**Kick-off: benchtop CNC portal milling machine on its own cart**

Electronics labs and small workshops want to engrave, mill circuit boards and machine light metal without a machine hall. We'll build them a benchtop CNC portal milling machine with a high-frequency spindle, delivered ready to run on a cart. Plan for 200 a year, at a middle price.

**Work**
- Range 300 x 200 x 90 mm. Strips 550 mm long must lie flat on the bed and be worked in sections.
- 15 kg of work on the bed and 20 N of cutting force. The spindle's mount must stand a 50 N push.
- 100 mm/s in the plane, 60 mm/s vertically.
- Spindle: 50,000 rpm, 150 W, for 3.175 mm shanks.
- Customers keep their clamps, whose DIN 508 nuts fit 8 mm slots, and their 38 mm suction hoses.
- Light metal is wetted with alcohol while it's cut.
- The operator must be able to find a printed mark and the height of the tool.

**Place**
- Indoors, daily use, with chips and spray about. Operators are trained and need open access to the work.
- Without its cart, the machine must fit a bench of 900 x 600 mm.
- On the cart, the bed lies 900 to 1,150 mm above the floor, and everything passes an 800 mm doorway.
- At most 110 kg complete.
- One 230 V outlet, 750 W, and shop air at 2 bar.

**Safety**
- The head must not sink when power fails.
- One emergency stop halts motion, spindle and spray. The computer stays on.

**Our shop**
We build light machines from profiles. Our milling is three-axis, and there is no money for casting or moulding tools.

**Design reasoning**

**What the work asks for**

The forces are small. A 2 mm cutter at 50,000 rpm runs at π x 2 mm x 50,000 = 314 m/min, and the spindle's 0.03 N m gives 30 N at its edge. On a full 3.175 mm cutter it gives only 19 N, so there the spindle gives out before the frame does. I therefore size the structure for stiffness, and use the 50 N push as the strength case.

**Which part moves**

A moving table under a fixed portal is the first candidate. A table for a 550 mm strip sweeps 550 + 300 = 850 mm, which nearly fills the 900 mm bench, and its motor has to move anything from 0 to 15 kg of work. I let the portal move instead. The bed stands still, can be 650 mm long, and the moving mass stays the same, about 22 kg by estimate.

The gantry rides on two guide beams, 36 x 70 mm, which also carry the bed. With gantry and work centred at mid-span, each beam takes (22 + 15) x 9.81 / 2 = 181 N. Over 660 mm, with about 657,000 mm⁴, it sags 181 x 660³ / (48 x 69,000 x 657,000) = 0.024 mm, without help from the bed. The Y rails sit on the beams' outer faces, under 10 mm ledges of the bed that keep falling chips off them.

Two 12 mm plates carry the cross beam. Between adapters and beam they are free over 131 mm and at least 101 mm wide. Under 20 N sideways the pair gives 20 / (2 x 12 x 69,000 x 14,500 / 131³) = 0.002 mm. A tie plate under the bed closes the portal into a ring.

**One drive, three times**

A toothed belt would be cheaper than a screw. On a 20 mm pulley, though, 0.6 N m gives only 60 N, and one full step of a 1.8° motor moves 0.31 mm. That is useless for circuit boards. A 16 mm ball screw with 10 mm lead gives 2π x 0.9 x 0.6 / 0.010 = 340 N, and 0.05 mm a step. Y needs about 22 N to accelerate at 1 m/s² and 20 N to cut, plus the drag of the seals.

Would Y need a screw on each side? With the head 100 mm off centre, the cut and 9 kg of slide and head at 1 m/s² twist the gantry by 29 N x 0.1 m = 2.9 N m. Two pairs of blocks 90 mm apart take that with 16 N each. One central screw does, and nothing has to be kept in step.

The motors are 56 mm steppers, 1.2 N m on X and Y and 0.55 N m on Z. At 100 mm/s the first two turn at 600 rpm, where I count on half their holding torque. Z has a 4 mm lead and turns at 900 rpm for 60 mm/s; a third of its torque still gives 260 N against a 35 N head. That weight puts 35 x 0.004 / 2π = 0.02 N m on the screw. A spring-applied brake on the motor's second shaft end holds 0.62 N m when power fails.

All three axes use the same housing, with two angular contact bearings in front, a jaw coupling behind and the motor on its back. The far bearing floats, so a warm screw can grow. Each nut has 0.3 mm of room in its housing and is tightened last, with the carriage run up to the fixed bearings, so that it finds the screw's own axis.

Size 15 rails serve every axis. The Z blocks stand closest together: (50 N x 0.163 m + 35 N x 0.04 m) / (2 x 0.062 m) + 12.5 N is about 90 N a block, against a rating of 11.4 kN.

**Keeping chips and alcohol out**

The X screw runs in a channel of the cross beam, between its rails, behind two covers with rubber lips. Only a 12 mm neck of the nut housing parts them. The Z drive stands in a sheet housing, whose slots a shutter on the slide covers. Blocks and nuts have wipers and grease nipples.

The spray valve keeps air and alcohol apart as far as the nozzle. For dry work an acetal block is pinned to the front of the spindle clamp and takes the 38 mm hose. It hangs 17 mm above the tool's tip, so it clears the 8 mm stops on the bed. A pencil camera behind the spindle finds printed marks, and a probe on the bed finds the tool's height. The camera looks 44 mm behind the tool, so Y travels 344 mm; with 300 mm it would miss the front 44 mm of the range. In those last 44 mm the tool stands over clamp and stops, and the controller must keep its tip at least 25 mm above the bed; that limit isn't in the model yet.

**Making 200 a year**

Long pieces with a constant section are aluminium extrusions: posts, beams, bed and cart frame. They are sawn, and milled only where something seats. The rail's seat and the bed's seat on a guide beam are cut in one set-up. Plates and housings are 6061, milled on three axes. Sheet covers and trays are laser-cut and, where needed, bent. Spindle, guides, screws, motors, chains and the cabinets of electronics are bought.

The width over the Y blocks adds up many tolerances. The fitter measures it and makes up the difference to the tie plate with shims under the gantry plates.

**Lines and stop circuit**

The lines of the X and Z motors, spindle, camera and sensors, air and alcohol run through energy chains with 63 and 75 mm radius. The thickest is a 6 mm tube, so nothing in the chains bends tighter than ten diameters. Six sockets with different pin counts sit in an earthed box at the far rear, so no plug fits the wrong one. The stop button drops a relay that cuts motor power, brake coil and air valve at once. With the inverter cut as well, the spindle would coast, so the inverter brakes it first. The rotor, 110 g with a radius of 8 mm, has ½ x 0.11 x 0.008² = 3.5 x 10⁻⁶ kg m². From 5,236 rad/s the motor's 0.03 N m stops it in 3.5 x 10⁻⁶ x 5,236 / 0.03 = 0.6 s. A delayed relay of its own cuts the inverter off after 1 s.

**Assembly and service**

Rails go onto the guide beams first, then the Y drive, cross members and bed. The cross beam with X and Z is built on the bench, set on dowels at the Y blocks, and closed by the near plate. Base posts, chains and wiring follow, and the cart last. For greasing, the Z cover lifts off upward after six screws, with the head in place and the lines that arch over it held aside.

**Check against the brief**

- Range: met, 300 x 200 x 90 mm. It ends 4 mm above the bed, so thin boards need a backing board. The probe in a rear corner and the clamp's lever at the front take up some of it until they're moved aside.
- Strips: met with stops, clamp and probe moved aside; the bed is 650 mm long and there is 103 mm under the gantry. The range covers 300 mm of a strip, which is then turned end for end.
- 15 kg, 20 N and 50 N: met on a level floor by the workings above. The push pries the clamp's two M5 screws with 50 x 34 / 14 = 121 N, where one of class 8.8 takes 8 kN; 15 kg on 100 mm of the bed's 8 mm floor gives 147 x 226 / 4 / (100 x 8² / 6) = 8 MPa. The stiffness at the tool, and of the bed between its beams, is to be tested.
- Speeds: to be tested; the thrust is there on paper.
- Spindle, shanks, clamps, hose and height finding: met. The spindle is bought for 50,000 rpm, 150 W and 3.175 mm; the bed's slots are 8 mm wide; the hose socket tapers from 38.6 to 37.4 mm; the probe stands within the range.
- Printed marks: met over the whole range, as Y travels 300 + 44 = 344 mm.
- Alcohol: to be tested. The nozzle keeps its height when the head goes down, so it has to be aimed by hand for the depth of the work.
- Open access: met, there is no hood. Chips and spray: the seals are to be tested. Daily use: not shown; the life of the spindle's bearings has to be worked out with their maker.
- Bench: met, 821 mm long with the extraction fitted and the gantry forward, 542 mm wide, not counting hose, cables, cabinets, monitor and the alcohol bottle, which need a place beside the bench.
- Bed height: met, 1,018 mm.
- Doorway: met, 690 mm with the castors' pedals turned out.
- Mass: met, 88 kg estimated. On an uneven floor two castors can carry everything, (110 + 15) / 2 = 62.5 kg each at the brief's mass limit, if they share it evenly. They are rated for 65 kg, or 52 % of it, and the machine stands toward the near pair, so this isn't shown to hold. The split must be worked out with the near castors' new place, and stronger ones fitted if it exceeds the rating; 40 kg ones would be overloaded at 51 kg already, with the machine as it is.
- Supply: controller, inverter output, computer and monitor add up to 705 W. That leaves 45 W for the inverter's losses; to be measured.
- Air at 2 bar: flow to be tested.
- Power failure: met, the brake holds 0.62 N m against 0.02 N m.
- Emergency stop: to be tested. Motors and spray are cut at once, and the spindle is braked to rest in 0.6 s by the sum above. The computer's supply stays on.
- Shop limits: met, with no cast or moulded piece of our own. Price: not costed.

I accept some weak spots. The steppers run open loop, so lost steps go unnoticed, and positions in the plane finer than 0.05 mm depend on microstepping. But a slow stall against the lower Z buffer can overload a screw of the Z end plate, and the switches alone don't settle that: the plate needs a taller foot, with screws farther apart in height.

Three dangers I don't accept. The machine stands at the near edge of the cart, which therefore tips more easily toward the operator than away. The near castors must move outward; a tipping sum has to show how far, and the doorway leaves 110 mm. The cutter is open; a clear guard on the cross slide, set by hand to the height of the work, must shield it while it turns, with room for nozzle and suction hose, and leave the bed open. Alcohol mist near electrical parts needs a fire assessment before sale, and a fixed jet must keep its vapour well below the explosive limit.

**Open points, not yet in the model that follows**

- These hold up its release: the near castors' place, the castors' rating, cutter guard, alcohol jet, the Z end plate's fixing and the controller's height limit at the front.

design.py (build123d, millimetres) builds the pieces and their assembly, and ends with product, the parts list, where each made piece names the folder of its shop programs. Part 1 of 5:

FILE: design.py
"""The gantry (axis Y) runs along x, the cross slide (axis X) along y, the head (axis Z) along z. The front is -x, the near side -y."""

import math
from functools import cache

from build123d import *


PX, NX, PY, NY, UP, DOWN = (1, 0, 0), (-1, 0, 0), (0, 1, 0), (0, -1, 0), (0, 0, 1), (0, 0, -1)
LOW = (Align.CENTER, Align.CENTER, Align.MIN)
SIDES = (-1, 1)

# Threads, by nominal size
PITCH = {3: 0.5, 4: 0.7, 5: 0.8, 6: 1, 8: 1.25, 12: 1.75}
CORE = {3: 2.5, 4: 3.3, 5: 4.2, 6: 5, 8: 6.8, 12: 10.2}
CLEARANCE = {3: 3.4, 4: 4.5, 5: 5.5, 6: 6.6, 8: 9}
COUNTERBORE = {3: 6.5, 4: 8, 5: 10, 6: 11}
CAP_HEAD = {3: 5.5, 4: 7, 5: 8.5, 6: 10, 8: 13}
BUTTON_HEAD = {3: 5.7, 4: 7.6, 5: 9.5, 8: 14}
KEY = {3: 2.5, 4: 3, 5: 4, 6: 5, 8: 6}
SET_KEY = {4: 2, 6: 3}
SMALL_KEY = {3: 2, 4: 2.5, 5: 3, 8: 5}
SUNK_HEAD = 2.24  # ISO 10642 head, in diameters
WASHER = {6: (6.4, 12), 8: (8.4, 16)}
WASHER_T = 1.6
DOWEL_D, DOWEL_L, DOWEL_DEPTH, DOWEL_DRILL, DOWEL_MOUTH = 4, 10, 5.5, 3.8, 4.8  # ISO 2338
DOWEL_SLIP, DOWEL_SLOT_L = 4.03, 8  # a pair of dowels sits tight in one piece and slips into the other
LEAD_IN = 0.5
FACING = 0.5  # stock on the extruded faces that are milled flat
CLINCH_HOLE = 4.2  # for an M3 self-clinching nut

# Travel
Y_TRAVEL, X_TRAVEL = 344, 200  # the last 44 mm of Y bring the camera, which looks that far behind the tool, to the front of the range
Z_TRAVEL, XY_LEAD, Z_LEAD = 90, 10, 4
TRIP, OVERRUN = 1.5, 3  # past each end of the travel: to the switch, and to the buffer

# Cart
CART_TOP, BOARD_T = 830, 12
CART_X, CART_Y, CART_L, CART_W = 47, 78, 800, 600
PROFILE, SLOT, SLOT_LIP, SLOT_ROOM, SLOT_WALL, SLOT_DEPTH = 30, 8.2, 2.2, 16.5, 4.7, 9  # 30 mm profile, slot 8
CASTOR_H, CASTOR_D, CASTOR_W, CASTOR_TRAIL, CASTOR_STEM = 70, 50, 18, 22, 15
CASTOR_TURNS = (-20, 90, 0, 90)
LEG_L = CART_TOP - BOARD_T - CASTOR_H
LEG_X = [CART_X + s * (CART_L - PROFILE) / 2 for s in SIDES]
LEG_Y = [CART_Y + s * (CART_W - PROFILE) / 2 for s in SIDES]
SHELF_TOP = 520
LOW_RAIL_Z, SHELF_RAIL_Z, TOP_RAIL_Z = 128, SHELF_TOP - BOARD_T - PROFILE / 2, CART_TOP - BOARD_T - PROFILE / 2
TOP_L, TOP_W, TOP_X, TOP_Y = 870, 640, 52, 80
TOP_SCREWS = [(x, y) for x in LEG_X for y in (-130, 130)]
SHELF_SCREWS = [(x, CART_Y + s * 220) for x in LEG_X for s in SIDES]
CABLE_HOLE_D, CABLE_HOLE = 50, (384, 252)
TRAY_Z, TRAY_T, TRAY_D, TRAY_FRONT, TRAY_TRAVEL = 713, 18, 330, -223, 200
SLIDE_L, SLIDE_H, SLIDE_T, SLIDE_Y = 300, 35, 12.5, -70
SLIDE_HANGERS, SLIDE_SCREWS = (-100, 120), (-60, 70)
HANGER_T, HANGER_W = 5, 30
TRAY_W = CART_L - 2 * (PROFILE + HANGER_T + SLIDE_T)
EDGE_H, EDGE_T, EDGE_SCREWS = 20, 3, (-300, 0, 300)
HANDLE_Z, GUARD_Z, GRIP_PITCH, GRIP_FOOT = 745, 725, 105, 12
MAST, MAST_H, MAST_Y, MAST_FOOT_L, MAST_FOOT_T, MAST_FOOT_PITCH = 40, 380, 300, 100, 6, 70
MAST_VOID, MAST_VOID_AT = 11, 11.5
ARM_Z, ARM_PITCH, ARM_PLATE = 1155, 70, 6
MONITOR_W, MONITOR_H, MONITOR_T, MONITOR_CORNER, MONITOR_YAW, MONITOR_TILT = 510, 335, 45, (413, 100, 1003), -30, 13.5
CONTROL_AT, CONTROL_SIZE = (88, -155, SHELF_TOP), (316, 300, 170)
INVERTER_AT, INVERTER_SIZE = (-194, -128, SHELF_TOP), (228, 220, 72)
PC_AT, PC_SIZE = (333, -138, SHELF_TOP), (166, 220, 90)
KEYBOARD_AT, MOUSE_AT = (-18, -214), (300, -150)

# Base
BASE_L, BASE_H, FOOT_H = 730, 105, 55
BASE_W = 440
BASE_Z = CART_TOP + FOOT_H
POST, POST_VOID, POST_VOID_AT, POST_SINK, CAP_T = 50, 12, 14, 16, 2.5
POST_X, POST_Y = (BASE_L - POST) / 2, (BASE_W - POST) / 2
STRIP_W, STRIP_T = 14, 1.2
STRIP_NECK, STRIP_ROOM, STRIP_HOOK, STRIP_DEPTH, STRIP_LEG, STRIP_BARB = 8, 10, 7, 9.5, 0.6, 0.6  # the slot that it clips into, and its legs
FOOT_D, FOOT_STUD, FOOT_PAD = 80, 18, 2
BEAM_T, BEAM_WALL, BEAM_L = 16, 2.5, BASE_L - 2 * POST
BEAM_PORTS, MEMBER_PORTS = (40, 65), (26, 79)  # above the underside of the base
MEMBER_T, MEMBER_L, MEMBER_SINK = 20, BASE_W - 2 * POST, 7
GUIDE_L, GUIDE_W, GUIDE_H, GUIDE_Y, GUIDE_Z = 2 * POST_X - MEMBER_T, 36, 70, 113, 963
GUIDE_WALL, GUIDE_THICK_WALL = 4, 9
GUIDE_PORTS, GUIDE_DOWEL = ((-10, -27), (-10, 8)), (10, -27)  # outward and up from the beam's middle
BED_L, BED_W, BED_FIELD, BED_T, BED_LEDGE = 650, 320, 250, 20, 10
BED_Z = GUIDE_Z + GUIDE_H / 2
BED_TOP = BED_Z + BED_T
BED_SLOTS, BED_PITCH, BED_SLOT, BED_LIP, BED_ROOM, BED_SLOT_DEPTH = 10, 25, 8, 5, 14.5, 12  # for DIN 508 nuts, slot 8
BED_SCREWS, BED_SCREW_Y, BED_SINK = (-285, -95, 95, 285), 4.5 * BED_PITCH, 17
BED_DOWELS = [(s * 240, BED_FIELD / 2) for s in SIDES]  # in the far guide beam
STOP_X, STOP_L, STOP_W, STOP_H, STOP_SCREW_Y = (-316, -280), 176, 14, 8, 2.5 * BED_PITCH
LEVER_AT, PROBE_AT = (-245, BED_PITCH / 2), (60, 3.5 * BED_PITCH)  # the probe, in a corner of the field
HOOD, HOOD_AT, HOOD_TURN, HOOD_PORT_Z, HOOD_PORT = 52, (-1, -29), -18, 28, 25
HOOD_MOUTH, HOOD_MOUTH_X, HOOD_ROOF, HOOD_PASSAGE, HOOD_SPIGOT, HOOD_SPIGOT_L = 26, -22, 12, 20, HOOD_PORT - 0.1, 10
HOOD_GROOVE_D, HOOD_GROOVE_W = HOOD_SPIGOT - 1.6, 4.2  # in the middle of the spigot, for its set screw
HOOD_SCREW_X = (HOOD - HOOD_SPIGOT_L) / 2
HOOD_PIN_D, HOOD_PIN_L, HOOD_PIN_NECK, HOOD_PIN_Y, HOOD_PIN_Z = 6, 30, 7, 19, (16, 32)  # by which it hangs on the spindle clamp
SOCKET_PROFILE = [(HOOD_SPIGOT / 2, -HOOD_SPIGOT_L), (HOOD_SPIGOT / 2, 0), (15, 0), (15, 50), (24, 64), (24, 90)]  # radius, length
SOCKET_BORE = [(19.3, 90), (18.7, 66), (HOOD_PASSAGE / 2, 52), (HOOD_PASSAGE / 2, -HOOD_SPIGOT_L)]  # the cuff of a 38 mm hose wedges in its taper
EARTH_Y, EARTH_Z, CART_EARTH_X, CONTACT_T, TERMINAL_T, TERMINAL_L = 130, 900, 300, 1.2, 0.8, 17.8  # earth screws of base and cart

# Size 15 profile rail and block
RAIL_W, RAIL_WAIST, RAIL_PITCH, RAIL_SINK, SEAT_W, SEAT = 15, 11, 60, 5.3, 15.2, 1
BLOCK_H, BLOCK_W, BLOCK_L, BLOCK_STEEL, BLOCK_GAP, BLOCK_PITCH, BLOCK_THREAD = 28, 34, 61.4, 39.4, 4.3, 26, 5
BLOCK_SINK = 6  # counterbore for a block screw
BLOCK_NIPPLE, NIPPLE_THREAD, RAIL_CAP_T = (BLOCK_L / 2, 0, 21), 4, 1.1

# The drive that the three axes share, along its screw from the housing's face
HOUSING, HOUSING_L, CHAMBER, SHOULDER_D, WINDOW_D, WINDOW_AT = 60, 66, 38.2, 24, 32, -38
BEARING_D, BEARING_W, JOURNAL, SPIGOT, SPACER_L, SPACER_D = 28, 8, 12, 2, 2, 17  # two 7001
FLOATING_D, FLOATING_SHOULDER, END_JOURNAL = 26, 22, 10  # one 6000
COVER_D, COVER_T, COVER_GAP, COVER_PCD, HOUSING_EDGE, SPIGOT_EDGE = 44, 3, 0.3, 35, 1, 0.3
SCREW_D, BALL, LOCK_NUT_T, LOCK_NUT_FLATS, COUPLING_D, COUPLING_L, SPIDER_L = 16, 3, 8, 19, 20, 25, 6
SEAT_END = -SPIGOT - 2 * BEARING_W
JOURNAL_END, DRIVE_END = -29, -38
MOTOR, MOTOR_L, MOTOR_PITCH, MOTOR_PILOT, MOTOR_SHAFT, MOTOR_SHAFT_L, MOTOR_FLANGE, MOTOR_CAP = 56.4, 56, 47.14, 38.1, 8, 21, 5, 14  # NEMA 23
Z_MOTOR_L, TAIL_D, TAIL_L = 41, 6, 13  # with a second shaft end, for the brake
BRAKE_D, BRAKE_L, BRAKE_PCD, BRAKE_SINK, BRAKE_THREAD = 48, 14, 42, 3, 7  # flat spring-applied brake, as Miki Pulley BXR-035-10LE
BRAKE_HOLES = [(BRAKE_PCD / 2 * math.cos(math.radians(a)), BRAKE_PCD / 2 * math.sin(math.radians(a))) for a in (90, 210, 330)]
BRAKE_LEAD = (4, -33, -5)
MOTOR_SOCKET, M8_THREAD, ANGLED_H, ANGLED_L, STRAIGHT_L = 8.4, 6, 13, 24, 28  # from the motor's back to its M8 socket; M8 plugs
FACE_HOLES = [(a * 23.5, b * 14) for a in SIDES for b in SIDES]
FLANK_MIDDLE = -30
FLANK_HOLES = [(a * 23.5, FLANK_MIDDLE + b * 9) for a in SIDES for b in SIDES]
FLANK_DOWELS = [(a * 23.5, FLANK_MIDDLE) for a in SIDES]
COVER_HOLES = [(COVER_PCD / 2 * math.cos(math.radians(a)), COVER_PCD / 2 * math.sin(math.radians(a))) for a in range(0, 360, 90)]
MOTOR_HOLES = [(a * MOTOR_PITCH / 2, b * MOTOR_PITCH / 2) for a in SIDES for b in SIDES]
NUT_D, NUT_FLANGE, NUT_FLANGE_T, NUT_FLATS, NUT_PCD, XY_NUT_L, Z_NUT_L = 28, 48, 10, 40, 38, 57, 40  # DIN 69051 flanged nut
NUT_HOLES = [(NUT_PCD / 2 * math.cos(math.radians(a)), NUT_PCD / 2 * math.sin(math.radians(a))) for a in (0, 45, 135, 180, 225, 315)]
NUT_BASE, NUT_TOP, NUT_HOUSING_L, NUT_FLOAT = 34, 23.5, 30, 0.3
NUT_NIPPLE = (0, -NUT_FLATS / 2, NUT_FLANGE_T / 2)
NIPPLE_AHEAD = (NUT_HOUSING_L + NUT_FLANGE_T) / 2  # of the nut housing's middle
BASE_HOLES = [(a * 12, b * 8) for a in SIDES for b in SIDES]  # across and along the screw
BASE_DOWELS = [(0, b * 8) for b in SIDES]
BUFFER_D, BUFFER_T, BUFFER_STUD = 10, 4, 6
SWITCH_L, SWITCH_W, SWITCH_T, SWITCH_GAP = 27, 10, 6, 1.5  # factor 1: it senses aluminium as it does steel, at 3 mm, and surely at 2.4
SWITCH_TAIL, SWITCH_SPOT = 13, 9  # from its screw to the cable, and the other way to the sensing spot
HEAD_SINK = 5.5  # counterbore for an M5 head

# Y axis
Y_RAIL_L, Y_RAIL_X, Y_RAIL_Z = 580, 10, 970
Y_SEAT = GUIDE_Y + GUIDE_W / 2 - SEAT
Y_BLOCKS, ADAPTER_T, ADAPTER_L, ADAPTER_H, ADAPTER_SINK, SHIM_T = (170, 260), 14, 150, 40, 6.5, 1
ADAPTER_X = sum(Y_BLOCKS) / 2
ADAPTER_SCREWS = [(x, Y_RAIL_Z) for x in Y_BLOCKS] + [(ADAPTER_X, Y_RAIL_Z + s * 12) for s in SIDES]
ADAPTER_DOWELS = [(ADAPTER_X + s * 17, Y_RAIL_Z) for s in SIDES]
TIE_TOP, TIE_T, TIE_X = GUIDE_Z - GUIDE_H / 2 - SWITCH_T - SWITCH_GAP, 12, (134, 284)
TIE_TABS, TIE_TAB_W = (112, GUIDE_L / 2 - BUFFER_T - OVERRUN), 44
TIE_SCREWS, TIE_DOWELS = (150, 209, 268), (180, 238)
Y_SCREW_Z, Y_HOUSING_X, Y_NUT_X = TIE_TOP + NUT_BASE, 190, 138
BRIDGE_T, BRIDGE_L, BRIDGE_TOP, BRIDGE_SCREWS = 12, 2 * GUIDE_Y - GUIDE_W, 994, (950, 984)
END_BRIDGE_X = TIE_TABS[0] - Y_TRAVEL - OVERRUN - BUFFER_T
Y_THREAD = Y_HOUSING_X - END_BRIDGE_X + 1
Y_SWITCHES = (TIE_X[0] - Y_TRAVEL - TRIP, TIE_X[1] + TRIP)
Y_SWITCH_WAYS, Y_SWITCH_WAY_Z, Y_SWITCH_RUN_Z = (Y_SWITCHES[0], 312), 952, 938  # the front switch's cable runs inside the far guide beam, under the bridge's screws
AIR_VALVE_Y, AIR_VALVE_Z, AIR_VALVE_PITCH, AIR_VALVE_T = 50, 960, 30, 22

# Gantry
PLATE_T = 12
ADAPTER_FACE = Y_SEAT + BLOCK_H + ADAPTER_T
PLATE_Y = ADAPTER_FACE + SHIM_T
PLATE_FRONT, PLATE_REAR, PLATE_TOP, PLATE_KNEE, PLATE_HEEL, PLATE_BOTTOM, PLATE_EDGE = 195, 296, 1255, 1115, 962, 906, 0.8
X_AXIS_X, X_AXIS_Z, X_THREAD = 248, 1184, 356
CROSS_BEAM_H, CHANNEL_W, CHANNEL_BACK, CROSS_BEAM_WALL, CROSS_BEAM_FRONT_WALL = 125, 42, NUT_TOP + SWITCH_GAP + SWITCH_T, 5, 10
BIG_BOLTS = [(6, s * 28) for s in SIDES]  # from the X screw, rearward and up
REAR_BOLTS = [(39, z) for z in (-53.5, 0, 53.5)]
FAR_BOLTS = [(6, s * 55) for s in SIDES]
BEAM_DOWELS = [(-2, s * 36) for s in SIDES]
X_RAIL_L, X_RAIL_Z, X_BLOCK_Y = 344, 45, 34
X_COVER_T, X_COVER_FRONT, X_COVER_GAP, X_COVER_FOOT = 2.5, -30.5, 24, 36  # the two covers of the channel, from the X screw
X_COVER_SCREWS, X_COVER_SCREW_Z, LIP_W, LIP_T = (-140, -85, 85, 140), 30, 20, 1
NECK_L, NECK_W, NECK_H, NECK_SCREWS = 29, 12, 7, (-9, 9)  # of the X nut housing, between the lips
X_SWITCH_Y, X_SWITCH_Z, X_SWITCH_WAY, X_BUFFER_Z = (X_TRAVEL + NUT_HOUSING_L) / 2 + TRIP - SWITCH_SPOT, 15, 86, 1200
BOX_L, BOX_H, BOX_D, BOX_Z, BOX_R, BOX_POST_Y, SHEET, CORNER_GAP = 280, 100, 31.5, 1198, 4, 128, 1.5, 0.5
BOX_NOTCH_Y, BOX_NOTCH_Z, BOX_NOTCH_W, BOX_NOTCH_D = 52, 1178, 48, 20
PCB_L, PCB_W, PCB_T, PCB_Y, PCB_GAP = 90, 60, 1.6, -30, 6
PCB_HOLES = [(a * (PCB_L / 2 - 5), b * (PCB_W / 2 - 5)) for a in SIDES for b in SIDES]
PCB_PORTS = {"trunk": (PCB_L / 2, -9), "X far": (PCB_L / 2, 11), "X near": (-PCB_L / 2, 0), "Z top": (18, PCB_W / 2), "Z bottom": (0, PCB_W / 2)}

# Cross slide and Z housing
CROSS_T, CROSS_W, CROSS_BOTTOM, CROSS_TOP = 10, 132, 1121, 1401
CROSS_BACK = X_AXIS_X - NUT_BASE
CROSS_FACE = CROSS_BACK - CROSS_T
X_SEAT = CROSS_BACK + BLOCK_H
Z_AXIS_X, Z_NUT_Z, Z_THREAD = CROSS_FACE - HOUSING / 2, 1256, 145
Z_HOUSING_Z = Z_NUT_Z + NUT_HOUSING_L / 2 + OVERRUN + BUFFER_T
Z_RAIL_L, Z_RAIL_Y, Z_RAIL_Z, Z_BLOCKS = 220, 48, 1255, (1269, 1331)
Z_SWITCHES = (Z_NUT_Z - NUT_HOUSING_L / 2 - Z_TRAVEL - TRIP, Z_NUT_Z + NUT_HOUSING_L / 2 + TRIP)
Z_SWITCH_Y, Z_SWITCH_WAY, Z_MOTOR_WAY = -6, 24, (41, 1377)
END_PLATE_T, END_PLATE_BOSS, END_PLATE_SCREW_Y, END_PLATE_SINK = 12, 78, 33, 37
END_PLATE_TOP = Z_HOUSING_Z - Z_THREAD
COVER_FRONT, COVER_REAR, COVER_BOTTOM, COVER_TOP = 142, 213, 1129, 1403.5
COVER_SCREWS = (1160, 1312, 1384)
VENT_L, VENT_W, VENTS, GREASE_HOLE = 36, 4, range(1350, 1391, 10), 8  # on the far side
VALVE_Y, VALVE_Z, VALVE, VALVE_H, VALVE_SCREW_Y, VALVE_PITCH = -71, 1356, 28, 44, -60, 28
VALVE_X = COVER_FRONT - VALVE / 2
HOSE = [(VALVE_X, VALVE_Y, VALVE_Z - VALVE_H / 2 - 12), (120, VALVE_Y, 1303), (102, -70, 1288), (74, -68, 1279), (41, -66, 1268), (19, -62, 1248), (9, -56, 1211), (11, -50, 1181), (21, -46, 1161)]
NOZZLE_TIP, NOZZLE_NECK, HOSE_BEADS = (48, -40, 1133), 24, 19
SPRAY_PORTS, SPRAY_LEVELS, SPRAY_BORE = ((-5, -6), (5, 2)), (-8, 8), 3.5  # air and coolant: on the valve's top, and their needles' heights
HOSE_BORE, NOZZLE_BORE, CAPILLARY_D, CAPILLARY_BORE, CAPILLARY_PROUD = 4.2, 2.8, 1.6, 1, 0.5

# Head
Z_SLIDE_T, Z_SLIDE_W, Z_SLIDE_BOTTOM, Z_SLIDE_TOP, Z_SLIDE_SINK = 20, 110, 1141, 1329, 6
Z_SLIDE_BACK = Z_AXIS_X - NUT_BASE
Z_SLIDE_FACE = Z_SLIDE_BACK - Z_SLIDE_T
RUNNER_Z, RUNNER_T, RUNNER_STEP, RIB_W, RIB_TOP, RIB_SCREWS = (1230, 1362), 8, (6, 12), 12, 1296, (1240, 1263, 1286)
RUNNER_X = CROSS_FACE + SEAT - BLOCK_H
SHUTTER_T, SHUTTER_W, SHUTTER_H, SHUTTER_GAP, SHUTTER_SCREWS = 1, 112, 71, 2, [(128, s * 30) for s in SIDES]  # it stands edge-on before the cover
CARRIER_T, CARRIER_W, CARRIER_Z, CARRIER_SCREWS, CARRIER_SCREW_Y = 25, 50, (1148, 1240), (1185, 1228), 17
CARRIER_FACE = Z_SLIDE_FACE - CARRIER_T
CARRIER_DOWELS, CLAMP_DOWELS = [(s * 17, 1172) for s in SIDES], [(s * 19, 1166) for s in SIDES]
CAMERA_X, CAMERA_D, CAMERA_TOP, CAMERA_SET_Z = 110, 12, 1250, 1206
COLLAR_T, COLLAR_L, COLLAR_SCREWS = 9, 23, [(101, s * 9) for s in SIDES]
SPINDLE_X, SPINDLE_D, SPINDLE_Z, SHANK = 66, 25.4, (1142, 1264), 3.175
TOOL_TIP = BED_TOP + Z_TRAVEL + OVERRUN + 1  # the lower switch and the buffer act before the cutter meets the bed
HOOD_Z = TOOL_TIP + 17  # the extraction block's underside in use: with the head down it passes 1 mm over lever clamp and probe
CLAMP_FRONT, CLAMP_Y, CLAMP_Z, CLAMP_SLIT = 45, (-25, 31), (1137, 1171), 2
CLAMP_MOUNT_Z, PINCH_Y, PINCH_Z, PINCH_SINK, LOCK_Z = 1157, 24, (1146, 1162), 8, 1164
SPANNER_WAY = 28  # under the clamp, up to the spindle's body

# Energy chains, 18 x 46 mm, and their trays
LINK, LINK_H, LINK_W, LINK_ROOM_H, LINK_ROOM_W, LINK_FLOOR, LINK_SCREW, LINK_BEND = 30, 18, 46, 13, 38, 3, 10, 36
TRAY_SHEET, GROMMET_D, GROMMET_BORE = 3, 22, 18
Y_TRAY_TOP, Y_TRAY_X, Y_TRAY_OUT, Y_TRAY_LEG, Y_TRAY_SCREWS, Y_TRAY_HOLE = 961, (-260, 312), 288, 48, (-220, 26, 272), (232, 270)
Y_CHAIN_Y, Y_CHAIN_R, Y_CHAIN_LINKS, Y_CHAIN_ENDS = 231, 63, 18, (45, 238)
Y_CHAIN_Z = Y_TRAY_TOP + LINK_H / 2
CORD_GRIP_X, CORD_GRIP_L, CORD_GRIP_H, CORD_GRIP_SCREWS = 160, 24, 16, ((-6, 25), (6, 25))
Y_BRACKET_TOP, Y_BRACKET_X, Y_BRACKET_OUT, Y_BRACKET_SCREWS = Y_TRAY_TOP + 2 * Y_CHAIN_R, (210, 260), 258, ((222, 1062), (248, 1062))
X_TRAY_TOP = X_AXIS_Z + CROSS_BEAM_H / 2 + TRAY_SHEET
X_TRAY_Y, X_TRAY_SCREWS = (-170, 90), ((274, -140), (274, 0))
X_CHAIN_X, X_CHAIN_R, X_CHAIN_LINKS, X_CHAIN_ENDS = 240, 75, 14, (20, 20)
X_CHAIN_Z = X_TRAY_TOP + LINK_H / 2
CHAIN_REACH = 300  # no chain's bow begins farther than this from its fixed end
X_BRACKET_TOP, X_BRACKET_Y, X_BRACKET_REAR, X_BRACKET_SCREWS = X_TRAY_TOP + 2 * X_CHAIN_R, (-8, 26), 262, ((0, 1372), (18, 1372))
PANEL_X, PANEL_Y, PANEL_W, PANEL_H, PANEL_WALL, PANEL_SCREWS = (279, 324), 255, 66, 90, 4, ((294, 240), (294, 270))
PANEL_Z = Y_TRAY_TOP + PANEL_H / 2
PANEL_PORTS = [(a * (PANEL_W / 2 - 4.5), b * (PANEL_H / 2 - 4.5)) for a in SIDES for b in SIDES]
PANEL_HOLE, LID_HOLE, TWIN = 16.2, 20, 3  # for GX16 sockets, whose flanges pass the lid's holes
SOCKET_PINS = {"Y motor": 4, "X motor": 7, "Z motor": 8, "Spindle cable": 6, "Camera": 5, "Signal": 10}  # no plug fits another's socket
SOCKETS = {name: (PANEL_Y + 15 * a, PANEL_Z + 28 * b) for name, (a, b) in zip(SOCKET_PINS, ((1, -1), (-1, -1), (-1, 0), (1, 0), (-1, 1), (1, 1)))}
DISTRIBUTOR_AT, DISTRIBUTOR_SIZE, DISTRIBUTOR_PORTS, DISTRIBUTOR_SCREWS = (90, 270), (90, 30, 22), (-27, -9, 9, 27), (-39, 39)  # under the Y chain tray
BOTTLE_AT, BOTTLE_H = (200, 335), 190

# Hole features. Each enters the hole table, from which the machining programs take their cycles.
HOLE_TABLE = []


def bore_out(points, way, d, depth, top=None):
    """Takes a cylinder, or a cone that begins `top` across, out of the part being built."""
    with Locations(*[Plane(Vector(p), z_dir=way).location for p in points]):
        if top:
            Cone(top / 2, d / 2, depth, align=LOW, mode=Mode.SUBTRACT)
        else:
            Cylinder(d / 2, depth, align=LOW, mode=Mode.SUBTRACT)


def listed(kind, points, way, **sizes):
    HOLE_TABLE.extend(dict(kind=kind, at=tuple(p), way=way, **sizes) for p in points)


def drilled(points, way, d, depth, through=True):
    bore_out(points, way, d, depth)
    listed("drill", points, way, d=d, depth=depth, through=through)


def cable_way(points, way, d, depth):
    """Drilled through, and countersunk to take the edge off."""
    bore_out(points, way, d, depth)
    bore_out(points, way, d, LEAD_IN, top=d + 2 * LEAD_IN)
    listed("drill", points, way, d=d, depth=depth, through=True, countersink=d + 2 * LEAD_IN)


def sunk(points, way, m, sink):
    bore_out(points, way, COUNTERBORE[m], sink)
    listed("counterbore", points, way, d=COUNTERBORE[m], depth=sink)


def counterbored(points, way, m, depth, sink):
    drilled(points, way, CLEARANCE[m], depth)
    sunk(points, way, m, sink)


def countersunk(points, way, m, depth, head=None):
    head = head or SUNK_HEAD * m
    bore_out(points, way, CLEARANCE[m], depth)
    bore_out(points, way, CLEARANCE[m], (head - CLEARANCE[m]) / 2, top=head)
    listed("drill", points, way, d=CLEARANCE[m], depth=depth, through=True, countersink=head)


def tapped(points, way, m, reach, through=False):
    """A thread for a screw that enters by `reach`; blind, it runs two pitches on and is drilled two more."""
    thread, depth = (reach, reach) if through else (reach + 2 * PITCH[m], reach + 4 * PITCH[m])
    bore_out(points, way, m, thread)
    if not through:
        bore_out(points, way, CORE[m], depth)
    listed("tap", points, way, m=m, d=CORE[m], thread=thread, depth=depth, through=through)


def dowelled(points, way, in_edge=False, d=DOWEL_D):
    """In a face it is drilled 1 mm deeper than it is reamed; in an edge it is reamed to the bottom."""
    reamed, depth = DOWEL_DEPTH + in_edge, DOWEL_DEPTH + 1
    bore_out(points, way, d, reamed)
    bore_out(points, way, DOWEL_DRILL, depth)
    bore_out(points, way, d, (DOWEL_MOUTH - d) / 2, top=DOWEL_MOUTH)
    listed("ream", points, way, ream=d, d=DOWEL_DRILL, reamed=reamed, depth=depth, through=False, countersink=DOWEL_MOUTH)


def dowelled_far_apart(first, second, way):
    """A hole for the first dowel, which places the piece, and a slot for the second, which only keeps it from turning."""
    along, lead_in = (Vector(second) - Vector(first)).normalized(), (DOWEL_MOUTH - DOWEL_D) / 2
    dowelled([first], way, d=DOWEL_SLIP)
    with BuildSketch(Plane(Vector(second), x_dir=along, z_dir=way)) as slot:
        SlotOverall(DOWEL_SLOT_L, DOWEL_SLIP)
    extrude(slot.sketch, amount=DOWEL_DEPTH, dir=way, mode=Mode.SUBTRACT)
    chamfer(edges(Select.LAST).group_by(Axis(second, way))[0], lead_in)
    listed("slot", [second], way, d=DOWEL_SLIP, length=DOWEL_SLOT_L, along=along, depth=DOWEL_DEPTH, lead_in=lead_in)


def bored(point, way, d, depth, through=False, fit=True, lead_in=False):
    """A milled bore; a fit is bored to H7 and always has a lead-in."""
    bore_out([point], way, d, depth)
    if fit or lead_in:
        bore_out([point], way, d, LEAD_IN, top=d + 2 * LEAD_IN)
    listed("bore", [point], way, d=d, depth=depth, through=through, fit=fit, lead_in=fit or lead_in)


def slab(xs, ys, zs, mode=Mode.ADD):
    """A box between two values on each axis."""
    with Locations(tuple(sum(v) / 2 for v in (xs, ys, zs))):
        Box(*(abs(v[1] - v[0]) for v in (xs, ys, zs)), mode=mode)


def rod(start, way, d, length, mode=Mode.ADD):
    with Locations(Plane(Vector(start), z_dir=way).location):
        Cylinder(d / 2, length, align=LOW, mode=mode)


def turned(profile, mode=Mode.ADD):
    """Revolves an outline of (radius, z) about z."""
    with BuildSketch(Plane.XZ) as outline:
        Polygon(*profile, align=None)
    revolve(outline.sketch, Axis.Z, mode=mode)


def hexagon(flats, z, height, mode=Mode.ADD):
    with BuildSketch(Plane.XY.offset(z)) as outline:
        RegularPolygon(flats / 2, 6, major_radius=False)
    extrude(outline.sketch, amount=height, dir=UP, mode=mode)


def flange(edge, out, rise, width, t, r, height, wider=(0, 0), corner=0):
    """Bends a flange from a sheet: `edge` is the middle of the bend's start on the outer face, and `height` is over all.
    Past the bend it is `wider` at its two ends, where `corner` chamfers it to follow a neighbour's bend."""
    plane = Plane(Vector(edge), x_dir=out, z_dir=Vector(out).cross(Vector(rise)))
    with BuildSketch(plane) as bend:
        with Locations((0, r + t)):
            Circle(r + t)
            Circle(r, mode=Mode.SUBTRACT)
        Rectangle(r + t, r + t, align=Align.MIN, mode=Mode.INTERSECT)
    extrude(bend.sketch, amount=width / 2, both=True)
    with BuildSketch(Plane(plane.from_local_coords((r, 0, 0)), x_dir=rise, z_dir=out)) as leg:
        with Locations((r + t, -width / 2 - wider[0])):
            Rectangle(height - r - t, width + sum(wider), align=Align.MIN)
        if corner:
            chamfer(leg.vertices().group_by(Axis.X)[0], corner)
    extrude(leg.sketch, amount=t, dir=out)


def across(size, middle=0):
    return middle - size / 2, middle + size / 2


def rail_holes(length):
    count = length // RAIL_PITCH + 1
    return [(k - (count - 1) / 2) * RAIL_PITCH for k in range(count)]


BLOCK_HOLES = [(a * BLOCK_PITCH / 2, b * BLOCK_PITCH / 2) for a in SIDES for b in SIDES]
Y_BLOCK_HOLES = [(x + a, Y_RAIL_Z + b) for x in Y_BLOCKS for a, b in BLOCK_HOLES]
X_BLOCK_HOLES = [(s * X_BLOCK_Y + a, t * X_RAIL_Z + b) for s in SIDES for t in SIDES for a, b in BLOCK_HOLES]
Z_BLOCK_HOLES = [(a, z + b) for z in Z_BLOCKS for a, b in BLOCK_HOLES]


# ---------------------------------------------------------------- Base


def post_section(size, void, void_at, port):
    with BuildSketch() as section:
        RectangleRounded(size, size, 3)
        with GridLocations(2 * void_at, 2 * void_at, 2, 2):
            RectangleRounded(void, void, 2, mode=Mode.SUBTRACT)
        Circle(port / 2, mode=Mode.SUBTRACT)
    return section.sketch


def post_profile():
    with BuildSketch() as section:
        add(post_section(POST, POST_VOID, POST_VOID_AT, CORE[12]))
        for start, end, width in ((0, STRIP_T, STRIP_W), (STRIP_T, STRIP_HOOK, STRIP_NECK), (STRIP_HOOK, STRIP_DEPTH, STRIP_ROOM)):
            with PolarLocations((POST - start - end) / 2, 2, start_angle=180, angular_range=180):
                Rectangle(end - start, width, mode=Mode.SUBTRACT)
    return section.sketch


def make_post():
    """Its strips face -x and -y. Turned over, it serves the other hand."""
    with BuildPart() as post:
        extrude(post_profile(), amount=BASE_H)
        counterbored([(-POST / 2, 0, z) for z in BEAM_PORTS], PX, 6, POST, POST_SINK)
        counterbored([(0, -POST / 2, z) for z in MEMBER_PORTS], PY, 6, POST, POST_SINK)
        tapped([(0, 0, 0)], UP, 12, FOOT_STUD)
        tapped([(0, 0, BASE_H)], DOWN, 12, FOOT_STUD)
    return post.part


def post_strip_profile():
    """Its two legs press on the slot's neck and hook behind it."""
    edge, leg, hook, tip = STRIP_W / 2 - 0.2, STRIP_NECK / 2 + 0.02, STRIP_T - STRIP_HOOK - 0.05, STRIP_T - STRIP_DEPTH + 0.7
    half = [(edge, STRIP_T), (edge, 0), (leg, 0), (leg, hook), (leg + STRIP_BARB, hook), (leg - 0.2, tip), (leg - STRIP_LEG, tip), (leg - STRIP_LEG, 0)]
    with BuildSketch(Plane.YZ) as section:
        Polygon(*[(-y, z) for y, z in half], *reversed(half), align=None)
    return section.sketch


def make_post_strip():
    """It clips in over the post's screws, and slides out upward once the cap is off."""
    with BuildPart() as strip:
        extrude(post_strip_profile(), amount=BASE_H / 2, both=True)
    return strip.part


def side_beam_profile():
    low, high = BEAM_PORTS
    with BuildSketch(Plane.YZ) as section:
        with Locations((0, BASE_H / 2)):
            RectangleRounded(BEAM_T, BASE_H, 1.5)
        for z0, z1 in ((BEAM_WALL, low - 6), (low + 6, high - 6), (high + 6, BASE_H - BEAM_WALL)):
            with Locations((0, (z0 + z1) / 2)):
                RectangleRounded(BEAM_T - 2 * BEAM_WALL, z1 - z0, 3, mode=Mode.SUBTRACT)
        with Locations(*[(0, z) for z in BEAM_PORTS]):
            Circle(CORE[6] / 2, mode=Mode.SUBTRACT)
    return section.sketch


def side_beam(tray_screws):
    with BuildPart() as beam:
        extrude(side_beam_profile(), amount=BEAM_L / 2, both=True)
        for s in SIDES:
            tapped([(s * BEAM_L / 2, 0, z) for z in BEAM_PORTS], (-s, 0, 0), 6, 16)
        if tray_screws:
            tapped([(x, BEAM_T / 2, BEAM_PORTS[0]) for x in tray_screws], NY, 4, 6.5, through=True)  # into the port
    return beam.part


def make_near_side_beam():
    return side_beam(())


def make_far_side_beam():
    return side_beam(Y_TRAY_SCREWS)


def make_cross_member():
    """Its inner face lies on x = 0."""
    level = GUIDE_Z - BASE_Z
    with BuildPart() as member:
        slab((0, MEMBER_T), across(MEMBER_L), (0, BASE_H))
        counterbored([(MEMBER_T, s * (GUIDE_Y + u), level + w) for s in SIDES for u, w in GUIDE_PORTS], NX, 6, MEMBER_T, MEMBER_SINK)
        tapped([(MEMBER_T, AIR_VALVE_Y + s * AIR_VALVE_PITCH / 2, AIR_VALVE_Z - BASE_Z) for s in SIDES], NX, 4, 8)
        tapped([(MEMBER_T, EARTH_Y, EARTH_Z - BASE_Z)], NX, 5, 8)
        dowelled_far_apart(*[(0, s * (GUIDE_Y + GUIDE_DOWEL[0]), level + GUIDE_DOWEL[1]) for s in SIDES], PX)
        tapped([(0, 0, TIE_TOP - TIE_T / 2 - BASE_Z)], PX, 5, BUFFER_STUD)
        for s in SIDES:
            tapped([(MEMBER_T / 2, s * MEMBER_L / 2, z) for z in MEMBER_PORTS], (0, -s, 0), 6, 16)
    return member.part


def guide_beam_profile(side):
    """As extruded, with stock on its inner face and on top."""
    inner, outer = GUIDE_WALL - GUIDE_W / 2, GUIDE_W / 2 - GUIDE_THICK_WALL
    bottom, top = GUIDE_WALL - GUIDE_H / 2, GUIDE_H / 2 - GUIDE_THICK_WALL
    with BuildSketch() as void:
        with Locations((side * (inner + outer) / 2, (bottom + top) / 2)):
            Rectangle(outer - inner, top - bottom)
        with Locations(*[(side * u, w) for u, w in (*GUIDE_PORTS, GUIDE_DOWEL)]):
            Circle(6.5, mode=Mode.SUBTRACT)
        fillet(void.vertices(), 1.5)
    with BuildSketch(Plane.YZ) as section:
        with Locations((-side * FACING / 2, FACING / 2)):
            RectangleRounded(GUIDE_W + FACING, GUIDE_H + FACING, 1)
        add(void.sketch, mode=Mode.SUBTRACT)
        with Locations(*[(side * u, w) for u, w in GUIDE_PORTS]):
            Circle(CORE[6] / 2, mode=Mode.SUBTRACT)
    return section.sketch


def guide_beam(side):
    """Carries the bed on top and a Y rail on its outer face; both seats are milled, and so is the face that the bridges meet."""
    face, inward, level = side * GUIDE_W / 2, (0, -side, 0), Y_RAIL_Z - GUIDE_Z
    with BuildPart() as beam:
        extrude(guide_beam_profile(side), amount=GUIDE_L / 2, both=True)
        Box(GUIDE_L, GUIDE_W, GUIDE_H, mode=Mode.INTERSECT)
        slab(across(GUIDE_L), (face, face - side * SEAT), across(SEAT_W, level), Mode.SUBTRACT)
        tapped([(Y_RAIL_X + x, face - side * SEAT, level) for x in rail_holes(Y_RAIL_L)], inward, 4, GUIDE_THICK_WALL - SEAT, through=True)
        counterbored([(x - BRIDGE_T / 2, face, z - GUIDE_Z) for x in (END_BRIDGE_X, Y_HOUSING_X) for z in BRIDGE_SCREWS], inward, 5, GUIDE_W, GUIDE_W - GUIDE_WALL)
        tapped([(x, side * (BED_SCREW_Y - GUIDE_Y), GUIDE_H / 2) for x in BED_SCREWS], DOWN, 5, GUIDE_THICK_WALL, through=True)
        for s in SIDES:
            tapped([(s * GUIDE_L / 2, side * u, w) for u, w in GUIDE_PORTS], (-s, 0, 0), 6, 17)
            dowelled([(s * GUIDE_L / 2, side * GUIDE_DOWEL[0], GUIDE_DOWEL[1])], (-s, 0, 0), in_edge=True)
        if side > 0:
            tapped([(x, 0, -GUIDE_H / 2) for x in Y_SWITCHES], UP, 3, GUIDE_WALL, through=True)
            cable_way([(x, -face, Y_SWITCH_WAY_Z - GUIDE_Z) for x in Y_SWITCH_WAYS], PY, 12, GUIDE_WALL)  # an M8 plug passes
            dowelled([(x, y - GUIDE_Y, GUIDE_H / 2) for x, y in BED_DOWELS], DOWN)
    return beam.part


def make_near_guide_beam():
    return guide_beam(-1)


def make_far_guide_beam():
    return guide_beam(1)


def bed_profile(stock=0):
    with BuildSketch(Plane.YZ) as section:
        with Locations((0, -stock)):
            Rectangle(BED_W, BED_LEDGE + stock, align=(Align.CENTER, Align.MIN))
        Rectangle(BED_FIELD, BED_T + stock, align=(Align.CENTER, Align.MIN))
        with Locations((0, BED_T - BED_SLOT_DEPTH)), GridLocations(BED_PITCH, 0, BED_SLOTS, 1):
            RectangleRounded(BED_ROOM, BED_SLOT_DEPTH - BED_LIP, 0.5, align=(Align.CENTER, Align.MIN), mode=Mode.SUBTRACT)
            Rectangle(BED_SLOT, BED_T, align=(Align.CENTER, Align.MIN), mode=Mode.SUBTRACT)
    return section.sketch


def make_bed():
    with BuildPart() as bed:
        extrude(bed_profile(), amount=BED_L / 2, both=True)
        counterbored([(x, s * BED_SCREW_Y, BED_T) for x in BED_SCREWS for s in SIDES], DOWN, 5, BED_T, BED_SINK)
        dowelled_far_apart(*[(x, y, 0) for x, y in BED_DOWELS], UP)
    return bed.part


def bridge_blank(bottom):
    """A plate between the guide beams, about the Y screw; its rear face lies on x = 0."""
    slab((-BRIDGE_T, 0), across(BRIDGE_L), (bottom - Y_SCREW_Z, BRIDGE_TOP - Y_SCREW_Z))
    for s in SIDES:
        tapped([(-BRIDGE_T / 2, s * BRIDGE_L / 2, z - Y_SCREW_Z) for z in BRIDGE_SCREWS], (0, -s, 0), 5, 12)


def make_drive_bridge():
    with BuildPart() as bridge:
        bridge_blank(Y_SCREW_Z - HOUSING / 2)
        bored((0, 0, 0), NX, COVER_D, BRIDGE_T, through=True)
        drilled([(0, b, a) for a, b in FACE_HOLES], NX, CLEARANCE[5], BRIDGE_T)
    return bridge.part


def make_end_bridge():
    with BuildPart() as bridge:
        bridge_blank(TIE_TOP - TIE_T - 2)
        bored((0, 0, 0), NX, FLOATING_D, BRIDGE_T, through=True)
        tapped([(0, 0, TIE_TOP - TIE_T / 2 - Y_SCREW_Z)], NX, 5, BRIDGE_T, through=True)
    return bridge.part


# ---------------------------------------------------------------- The drive that the axes share


def make_drive_housing():
    """Fixed bearings in front, the coupling behind, the motor on the back. X and Y mount it by its face, Z by its flank."""
    with BuildPart() as housing:
        slab(across(HOUSING), across(HOUSING), (-HOUSING_L, 0))
        chamfer(housing.edges().filter_by(Axis.Z), HOUSING_EDGE)
        bored((0, 0, 0), DOWN, SHOULDER_D, SPACER_L - SEAT_END + 1, fit=False)
        bored((0, 0, 0), DOWN, BEARING_D, -SEAT_END)
        bored((0, 0, -HOUSING_L), UP, CHAMBER, HOUSING_L + SEAT_END - SPACER_L)  # NEMA 23 pilot; a socket spanner reaches the lock nut through it
        bored((-HOUSING / 2, 0, WINDOW_AT), PX, WINDOW_D, 20, fit=False, lead_in=True)  # reaches the screws of coupling and lock nut
        tapped([(x, y, 0) for x, y in COVER_HOLES], DOWN, 3, 5)
        tapped([(x, y, 0) for x, y in FACE_HOLES], DOWN, 5, 13)
        tapped([(x, y, -HOUSING_L) for x, y in MOTOR_HOLES], UP, 5, 11)
        tapped([(HOUSING / 2, y, z) for y, z in FLANK_HOLES], NX, 5, 11.5)
        dowelled([(HOUSING / 2, y, z) for y, z in FLANK_DOWELS], NX, d=DOWEL_SLIP)
    return housing.part


COVER_PILOT, COVER_SPIGOT = COVER_D - 0.04, BEARING_D - 0.04


def make_bearing_cover():
    """Its flange stays clear of the housing, so that its spigot presses the outer rings; its rim centres the housing in its plate.
    Its screws are tightened crosswise to 0.4 N m, with threadlocker: more would dish it."""
    with BuildPart() as cover:
        rod((0, 0, COVER_GAP), UP, COVER_PILOT, COVER_T - COVER_GAP)
        chamfer(cover.edges().group_by(Axis.Z)[-1], LEAD_IN)
        rod((0, 0, COVER_GAP), DOWN, COVER_SPIGOT, SPIGOT + COVER_GAP)
        chamfer(cover.edges().group_by(Axis.Z)[0], SPIGOT_EDGE)
        Hole(SHOULDER_D / 2)
        countersunk([(x, y, COVER_T) for x, y in COVER_HOLES], DOWN, 3, COVER_T - COVER_GAP)
    return cover.part


def make_bearing_spacer():
    with BuildPart() as spacer:
        Cylinder(SPACER_D / 2, SPACER_L, align=LOW)
        Hole(JOURNAL / 2 + 0.1)
    return spacer.part


def nut_seat(base):
    """About the screw; the nut's flange seats on its upper end, and its top trips the X and Z switches.
    The nut floats in the bore. Its screws are tightened last, with the carriage run up to the fixed bearings, so that it finds the screw's axis."""
    slab((-base, NUT_TOP), across(NUT_FLATS), across(NUT_HOUSING_L))
    chamfer(edges().filter_by(Axis.Z).group_by(Axis.X)[-1], 1)
    bored((0, 0, NUT_HOUSING_L / 2), DOWN, NUT_D + 2 * NUT_FLOAT, NUT_HOUSING_L, through=True, fit=False, lead_in=True)
    tapped([(x, y, NUT_HOUSING_L / 2) for x, y in NUT_HOLES], DOWN, 5, 10)


def make_nut_housing():
    """For Y and Z; its base faces -x."""
    with BuildPart() as housing:
        nut_seat(NUT_BASE)
        tapped([(-NUT_BASE, y, z) for y, z in BASE_HOLES], PX, 5, 11.5)
        dowelled([(-NUT_BASE, y, z) for y, z in BASE_DOWELS], PX)
    return housing.part


def make_x_nut_housing():
    """Only its neck, whose round ends part the lips, reaches out of the cross beam's channel."""
    with BuildPart() as housing:
        nut_seat(NUT_BASE - NECK_H)
        with BuildSketch(Plane.YZ.offset(-NUT_BASE)):
            SlotOverall(NECK_L, NECK_W, rotation=90)
        extrude(amount=NECK_H)
        tapped([(-NUT_BASE, 0, z) for z in NECK_SCREWS], PX, 5, 7.5)
        dowelled([(-NUT_BASE, 0, 0)], PX)
    return housing.part


# ---------------------------------------------------------------- Gantry


def make_tie_plate():
    """Joins the gantry plates under the bed; the nut housing stands on its origin. Its edges trip the switches, and its tabs meet the buffers."""
    with BuildPart() as plate:
        with BuildSketch() as outline:
            for (front, rear), width in ((TIE_X, 2 * PLATE_Y), (TIE_TABS, TIE_TAB_W)):
                with Locations((front - Y_NUT_X, 0)):
                    Rectangle(rear - front, width, align=(Align.MIN, Align.CENTER))
            fillet(outline.vertices().filter_by_position(Axis.Y, -TIE_TAB_W, TIE_TAB_W), 8)
        extrude(amount=-TIE_T)
        counterbored([(b, a, -TIE_T) for a, b in BASE_HOLES], UP, 5, TIE_T, HEAD_SINK)
        dowelled([(b, a, 0) for a, b in BASE_DOWELS], DOWN, d=DOWEL_SLIP)
        for s in SIDES:
            tapped([(x - Y_NUT_X, s * PLATE_Y, -TIE_T / 2) for x in TIE_SCREWS], (0, -s, 0), 5, 13.5)
            dowelled([(x - Y_NUT_X, s * PLATE_Y, -TIE_T / 2) for x in TIE_DOWELS], (0, -s, 0), in_edge=True)
    return plate.part


def make_block_adapter():
    """Screwed to two Y blocks; the gantry plate goes onto its dowels, at -y."""
    def on(points):
        return [(x - ADAPTER_X, -ADAPTER_T / 2, z - Y_RAIL_Z) for x, z in points]

    with BuildPart() as adapter:
        with BuildSketch(Plane.XZ):
            RectangleRounded(ADAPTER_L, ADAPTER_H, 3)
        extrude(amount=ADAPTER_T / 2, both=True)
        counterbored(on(Y_BLOCK_HOLES), PY, 4, ADAPTER_T, BLOCK_SINK)
        tapped(on(ADAPTER_SCREWS), PY, 6, ADAPTER_T, through=True)
        dowelled(on(ADAPTER_DOWELS), PY)
    return adapter.part


def make_gantry_shim():
    """Takes up what the width over the adapters lacks of the tie plate's length: the fitter measures it, and takes a thinner one or adds foils to 0.02 mm."""
    with BuildPart() as shim:
        with BuildSketch():
            RectangleRounded(ADAPTER_L, ADAPTER_H, 3)
            for holes, d in ((ADAPTER_SCREWS, CLEARANCE[6]), (ADAPTER_DOWELS, CLEARANCE[DOWEL_D])):
                with Locations(*[(x - ADAPTER_X, z - Y_RAIL_Z) for x, z in holes]):
                    Circle(d / 2, mode=Mode.SUBTRACT)
        extrude(amount=SHIM_T)
    return shim.part

def gantry_plate(side):
    """The origin is where the X screw meets the inner face."""
    out, inward, face = (0, side, 0), (0, -side, 0), side * PLATE_T

    def on(y, points):
        return [(x - X_AXIS_X, y, z - X_AXIS_Z) for x, z in points]

    corners = [(TIE_X[0], PLATE_BOTTOM), (PLATE_REAR, PLATE_BOTTOM), (PLATE_REAR, PLATE_TOP), (PLATE_FRONT, PLATE_TOP), (PLATE_FRONT, PLATE_KNEE), (TIE_X[0], PLATE_HEEL)]
    with BuildPart() as plate:
        with BuildSketch(Plane.XZ) as outline:
            Polygon(*[(x, z) for x, _, z in on(0, corners)], align=None)
            for corner, radius in zip(on(0, corners), (4, 4, 3, 8, 20, 10)):
                fillet(outline.vertices().sort_by_distance((corner[0], corner[2], 0))[0], radius)
        extrude(amount=PLATE_T, dir=out)
        chamfer(plate.faces().sort_by(Axis((0, 0, 0), out))[-1].edges(), PLATE_EDGE)
        counterbored(on(face, ADAPTER_SCREWS), inward, 6, PLATE_T, ADAPTER_SINK)
        counterbored(on(face, [(x, TIE_TOP - TIE_T / 2) for x in TIE_SCREWS]), inward, 5, PLATE_T, HEAD_SINK)
        drilled([(x, 0, z) for x, z in REAR_BOLTS], out, CLEARANCE[6], PLATE_T)
        dowelled(on(0, [(x, TIE_TOP - TIE_T / 2) for x in TIE_DOWELS] + ADAPTER_DOWELS) + [(x, 0, z) for x, z in BEAM_DOWELS], out, d=DOWEL_SLIP)
        tapped(on(0, [(CROSS_BACK - CROSS_T / 2, X_BUFFER_Z)]), out, 5, BUFFER_STUD)
        sunk(on(0, [(CROSS_BACK - CROSS_T / 2, COVER_SCREWS[0])]), out, 4, 2)  # clears a screw of the Z cover when the buffer is squeezed
        if side < 0:
            drilled([(x, 0, z) for x, z in BIG_BOLTS], out, CLEARANCE[8], PLATE_T)
            bored((0, 0, 0), out, FLOATING_D, PLATE_T - 2)
        else:
            drilled([(x, 0, z) for x, z in FAR_BOLTS], out, CLEARANCE[6], PLATE_T)
            drilled([(x, 0, z) for x, z in FACE_HOLES], out, CLEARANCE[5], PLATE_T)
            tapped(on(face, Y_BRACKET_SCREWS), inward, 5, PLATE_T, through=True)
            bored((0, face, 0), inward, COVER_D, PLATE_T, through=True)
    return plate.part


def make_near_gantry_plate():
    return gantry_plate(-1)


def make_far_gantry_plate():
    return gantry_plate(1)


BEAM_FACE, BEAM_BACK = X_SEAT - SEAT - X_AXIS_X, PLATE_REAR - X_AXIS_X


def cross_beam_profile():
    wall, half = CROSS_BEAM_WALL, CROSS_BEAM_H / 2
    with BuildSketch() as voids:
        with Locations((BEAM_FACE + CROSS_BEAM_FRONT_WALL, 0)):
            Rectangle(BEAM_BACK - BEAM_FACE - CROSS_BEAM_FRONT_WALL - wall, 2 * (half - wall), align=(Align.MIN, Align.CENTER))
        with Locations((CHANNEL_BACK + wall, 0)):
            Rectangle(CROSS_BEAM_H, CHANNEL_W + 2 * wall, align=(Align.MAX, Align.CENTER), mode=Mode.SUBTRACT)
        with Locations(*BIG_BOLTS):
            Circle(7.5, mode=Mode.SUBTRACT)
        with Locations(*REAR_BOLTS, *FAR_BOLTS):
            Circle(6.5, mode=Mode.SUBTRACT)
        fillet(voids.vertices(), 1)
    with BuildSketch(Plane.XZ) as section:
        with Locations((BEAM_FACE, 0)):
            RectangleRounded(BEAM_BACK - BEAM_FACE, CROSS_BEAM_H, 1, align=(Align.MIN, Align.CENTER))
        with Locations((CHANNEL_BACK, 0)):
            RectangleRounded(CROSS_BEAM_H, CHANNEL_W, 1, align=(Align.MAX, Align.CENTER), mode=Mode.SUBTRACT)
        add(voids.sketch, mode=Mode.SUBTRACT)
        with Locations(*BIG_BOLTS):
            Circle(CORE[8] / 2, mode=Mode.SUBTRACT)
        with Locations(*REAR_BOLTS, *FAR_BOLTS):
            Circle(CORE[6] / 2, mode=Mode.SUBTRACT)
    return section.sketch


def make_cross_beam():
    """About the X screw, which runs in its channel between the two rails."""
    wall, level = CROSS_BEAM_WALL, BOX_Z - X_AXIS_Z
    with BuildPart() as beam:
        extrude(cross_beam_profile(), amount=PLATE_Y, both=True)
        for s in SIDES:
            slab((BEAM_FACE, BEAM_FACE + SEAT), (-PLATE_Y, PLATE_Y), across(SEAT_W, s * X_RAIL_Z), Mode.SUBTRACT)
            tapped([(BEAM_FACE + SEAT, y, s * X_RAIL_Z) for y in rail_holes(X_RAIL_L)], PX, 4, CROSS_BEAM_FRONT_WALL - SEAT, through=True)
            tapped([(BEAM_FACE, y, s * X_COVER_SCREW_Z) for y in X_COVER_SCREWS], PX, 3, 5.5)
            tapped([(x, s * PLATE_Y, z) for x, z in REAR_BOLTS], (0, -s, 0), 6, 16.5)
            dowelled([(x, s * PLATE_Y, z) for x, z in BEAM_DOWELS], (0, -s, 0), in_edge=True)
        tapped([(x, -PLATE_Y, z) for x, z in BIG_BOLTS], PY, 8, 16.5)
        tapped([(x, PLATE_Y, z) for x, z in FAR_BOLTS], NY, 6, 16.5)
        tapped([(CHANNEL_BACK, s * X_SWITCH_Y, X_SWITCH_Z) for s in SIDES], PX, 3, wall, through=True)
        cable_way([(BEAM_BACK, s * X_SWITCH_WAY, X_SWITCH_Z) for s in SIDES], NX, 10, BEAM_BACK - CHANNEL_BACK)
        tapped([(BEAM_BACK, PCB_Y + a, level + b) for a, b in PCB_HOLES], NX, 3, wall, through=True)
        tapped([(BEAM_BACK, s * BOX_POST_Y, level) for s in SIDES], NX, 4, wall, through=True)
        tapped([(x - X_AXIS_X, y, CROSS_BEAM_H / 2) for x, y in X_TRAY_SCREWS], DOWN, 4, wall, through=True)
        drilled([(X_CHAIN_X + LINK_SCREW - X_AXIS_X, X_CHAIN_ENDS[0] - LINK / 2, CROSS_BEAM_H / 2)], DOWN, CLEARANCE[4], 2, through=False)  # clears a chain screw's tip
        drilled([(-1, -X_TRAVEL / 2 - NIPPLE_AHEAD, -CROSS_BEAM_H / 2)], UP, 6, (CROSS_BEAM_H - CHANNEL_W) / 2)  # for a grease gun's needle, to the nut at the near end of its travel
    return beam.part


def x_cover_profile():
    """A foot on the beam, a web along the channel's edge, and a leg that carries the lip."""
    t, edge = X_COVER_T, CHANNEL_W / 2
    with BuildSketch(Plane.XZ) as section:
        Polygon((BEAM_FACE, edge), (BEAM_FACE, X_COVER_FOOT), (BEAM_FACE - t, X_COVER_FOOT), (BEAM_FACE - t, edge + t), (X_COVER_FRONT, edge + t),
                (X_COVER_FRONT, X_COVER_GAP / 2), (X_COVER_FRONT + t, X_COVER_GAP / 2), (X_COVER_FRONT + t, edge), align=None)
        fillet(section.vertices(), 0.5)
    return section.sketch


def make_x_cover():
    """About the X screw. Two of them, with their lips, shut screw and switches in against chips and spray."""
    with BuildPart() as cover:
        extrude(x_cover_profile(), amount=X_RAIL_L / 2, both=True)
        countersunk([(BEAM_FACE - X_COVER_T, y, X_COVER_SCREW_Z) for y in X_COVER_SCREWS], PX, 3, X_COVER_T)
    return cover.part


def make_rear_box():
    """Covers the junction board. Its back lies on x = 0, and it is open toward the beam."""
    y, z = BOX_L / 2 - 2 * SHEET, BOX_H / 2 - BOX_R - SHEET
    with BuildPart() as box:
        slab((-SHEET, 0), (-y, y), (-z, z))
        for s in SIDES:
            flange((0, 0, s * z), (0, 0, s), NX, 2 * y, SHEET, BOX_R, BOX_D, wider=(SHEET - CORNER_GAP,) * 2)
            flange((0, s * y, 0), (0, s, 0), NX, 2 * z, SHEET, SHEET, BOX_D, wider=(BOX_R + SHEET,) * 2, corner=3)
        slab((-BOX_D, BOX_NOTCH_D - BOX_D), across(BOX_NOTCH_W, BOX_NOTCH_Y), (z, BOX_H), Mode.SUBTRACT)
        slab((-BOX_D, BOX_NOTCH_D - BOX_D), (BOX_L / 2 - SHEET, BOX_L), across(BOX_NOTCH_W, BOX_NOTCH_Z - BOX_Z), Mode.SUBTRACT)
        bore_out([(0, s * BOX_POST_Y, 0) for s in SIDES], NX, CLEARANCE[4], SHEET)
    return box.part


def make_junction_board():
    with BuildPart() as board:
        with BuildSketch():
            Rectangle(PCB_L, PCB_W)
            with Locations(*PCB_HOLES):
                Circle(1.6, mode=Mode.SUBTRACT)
        extrude(amount=PCB_T)
    return board.part
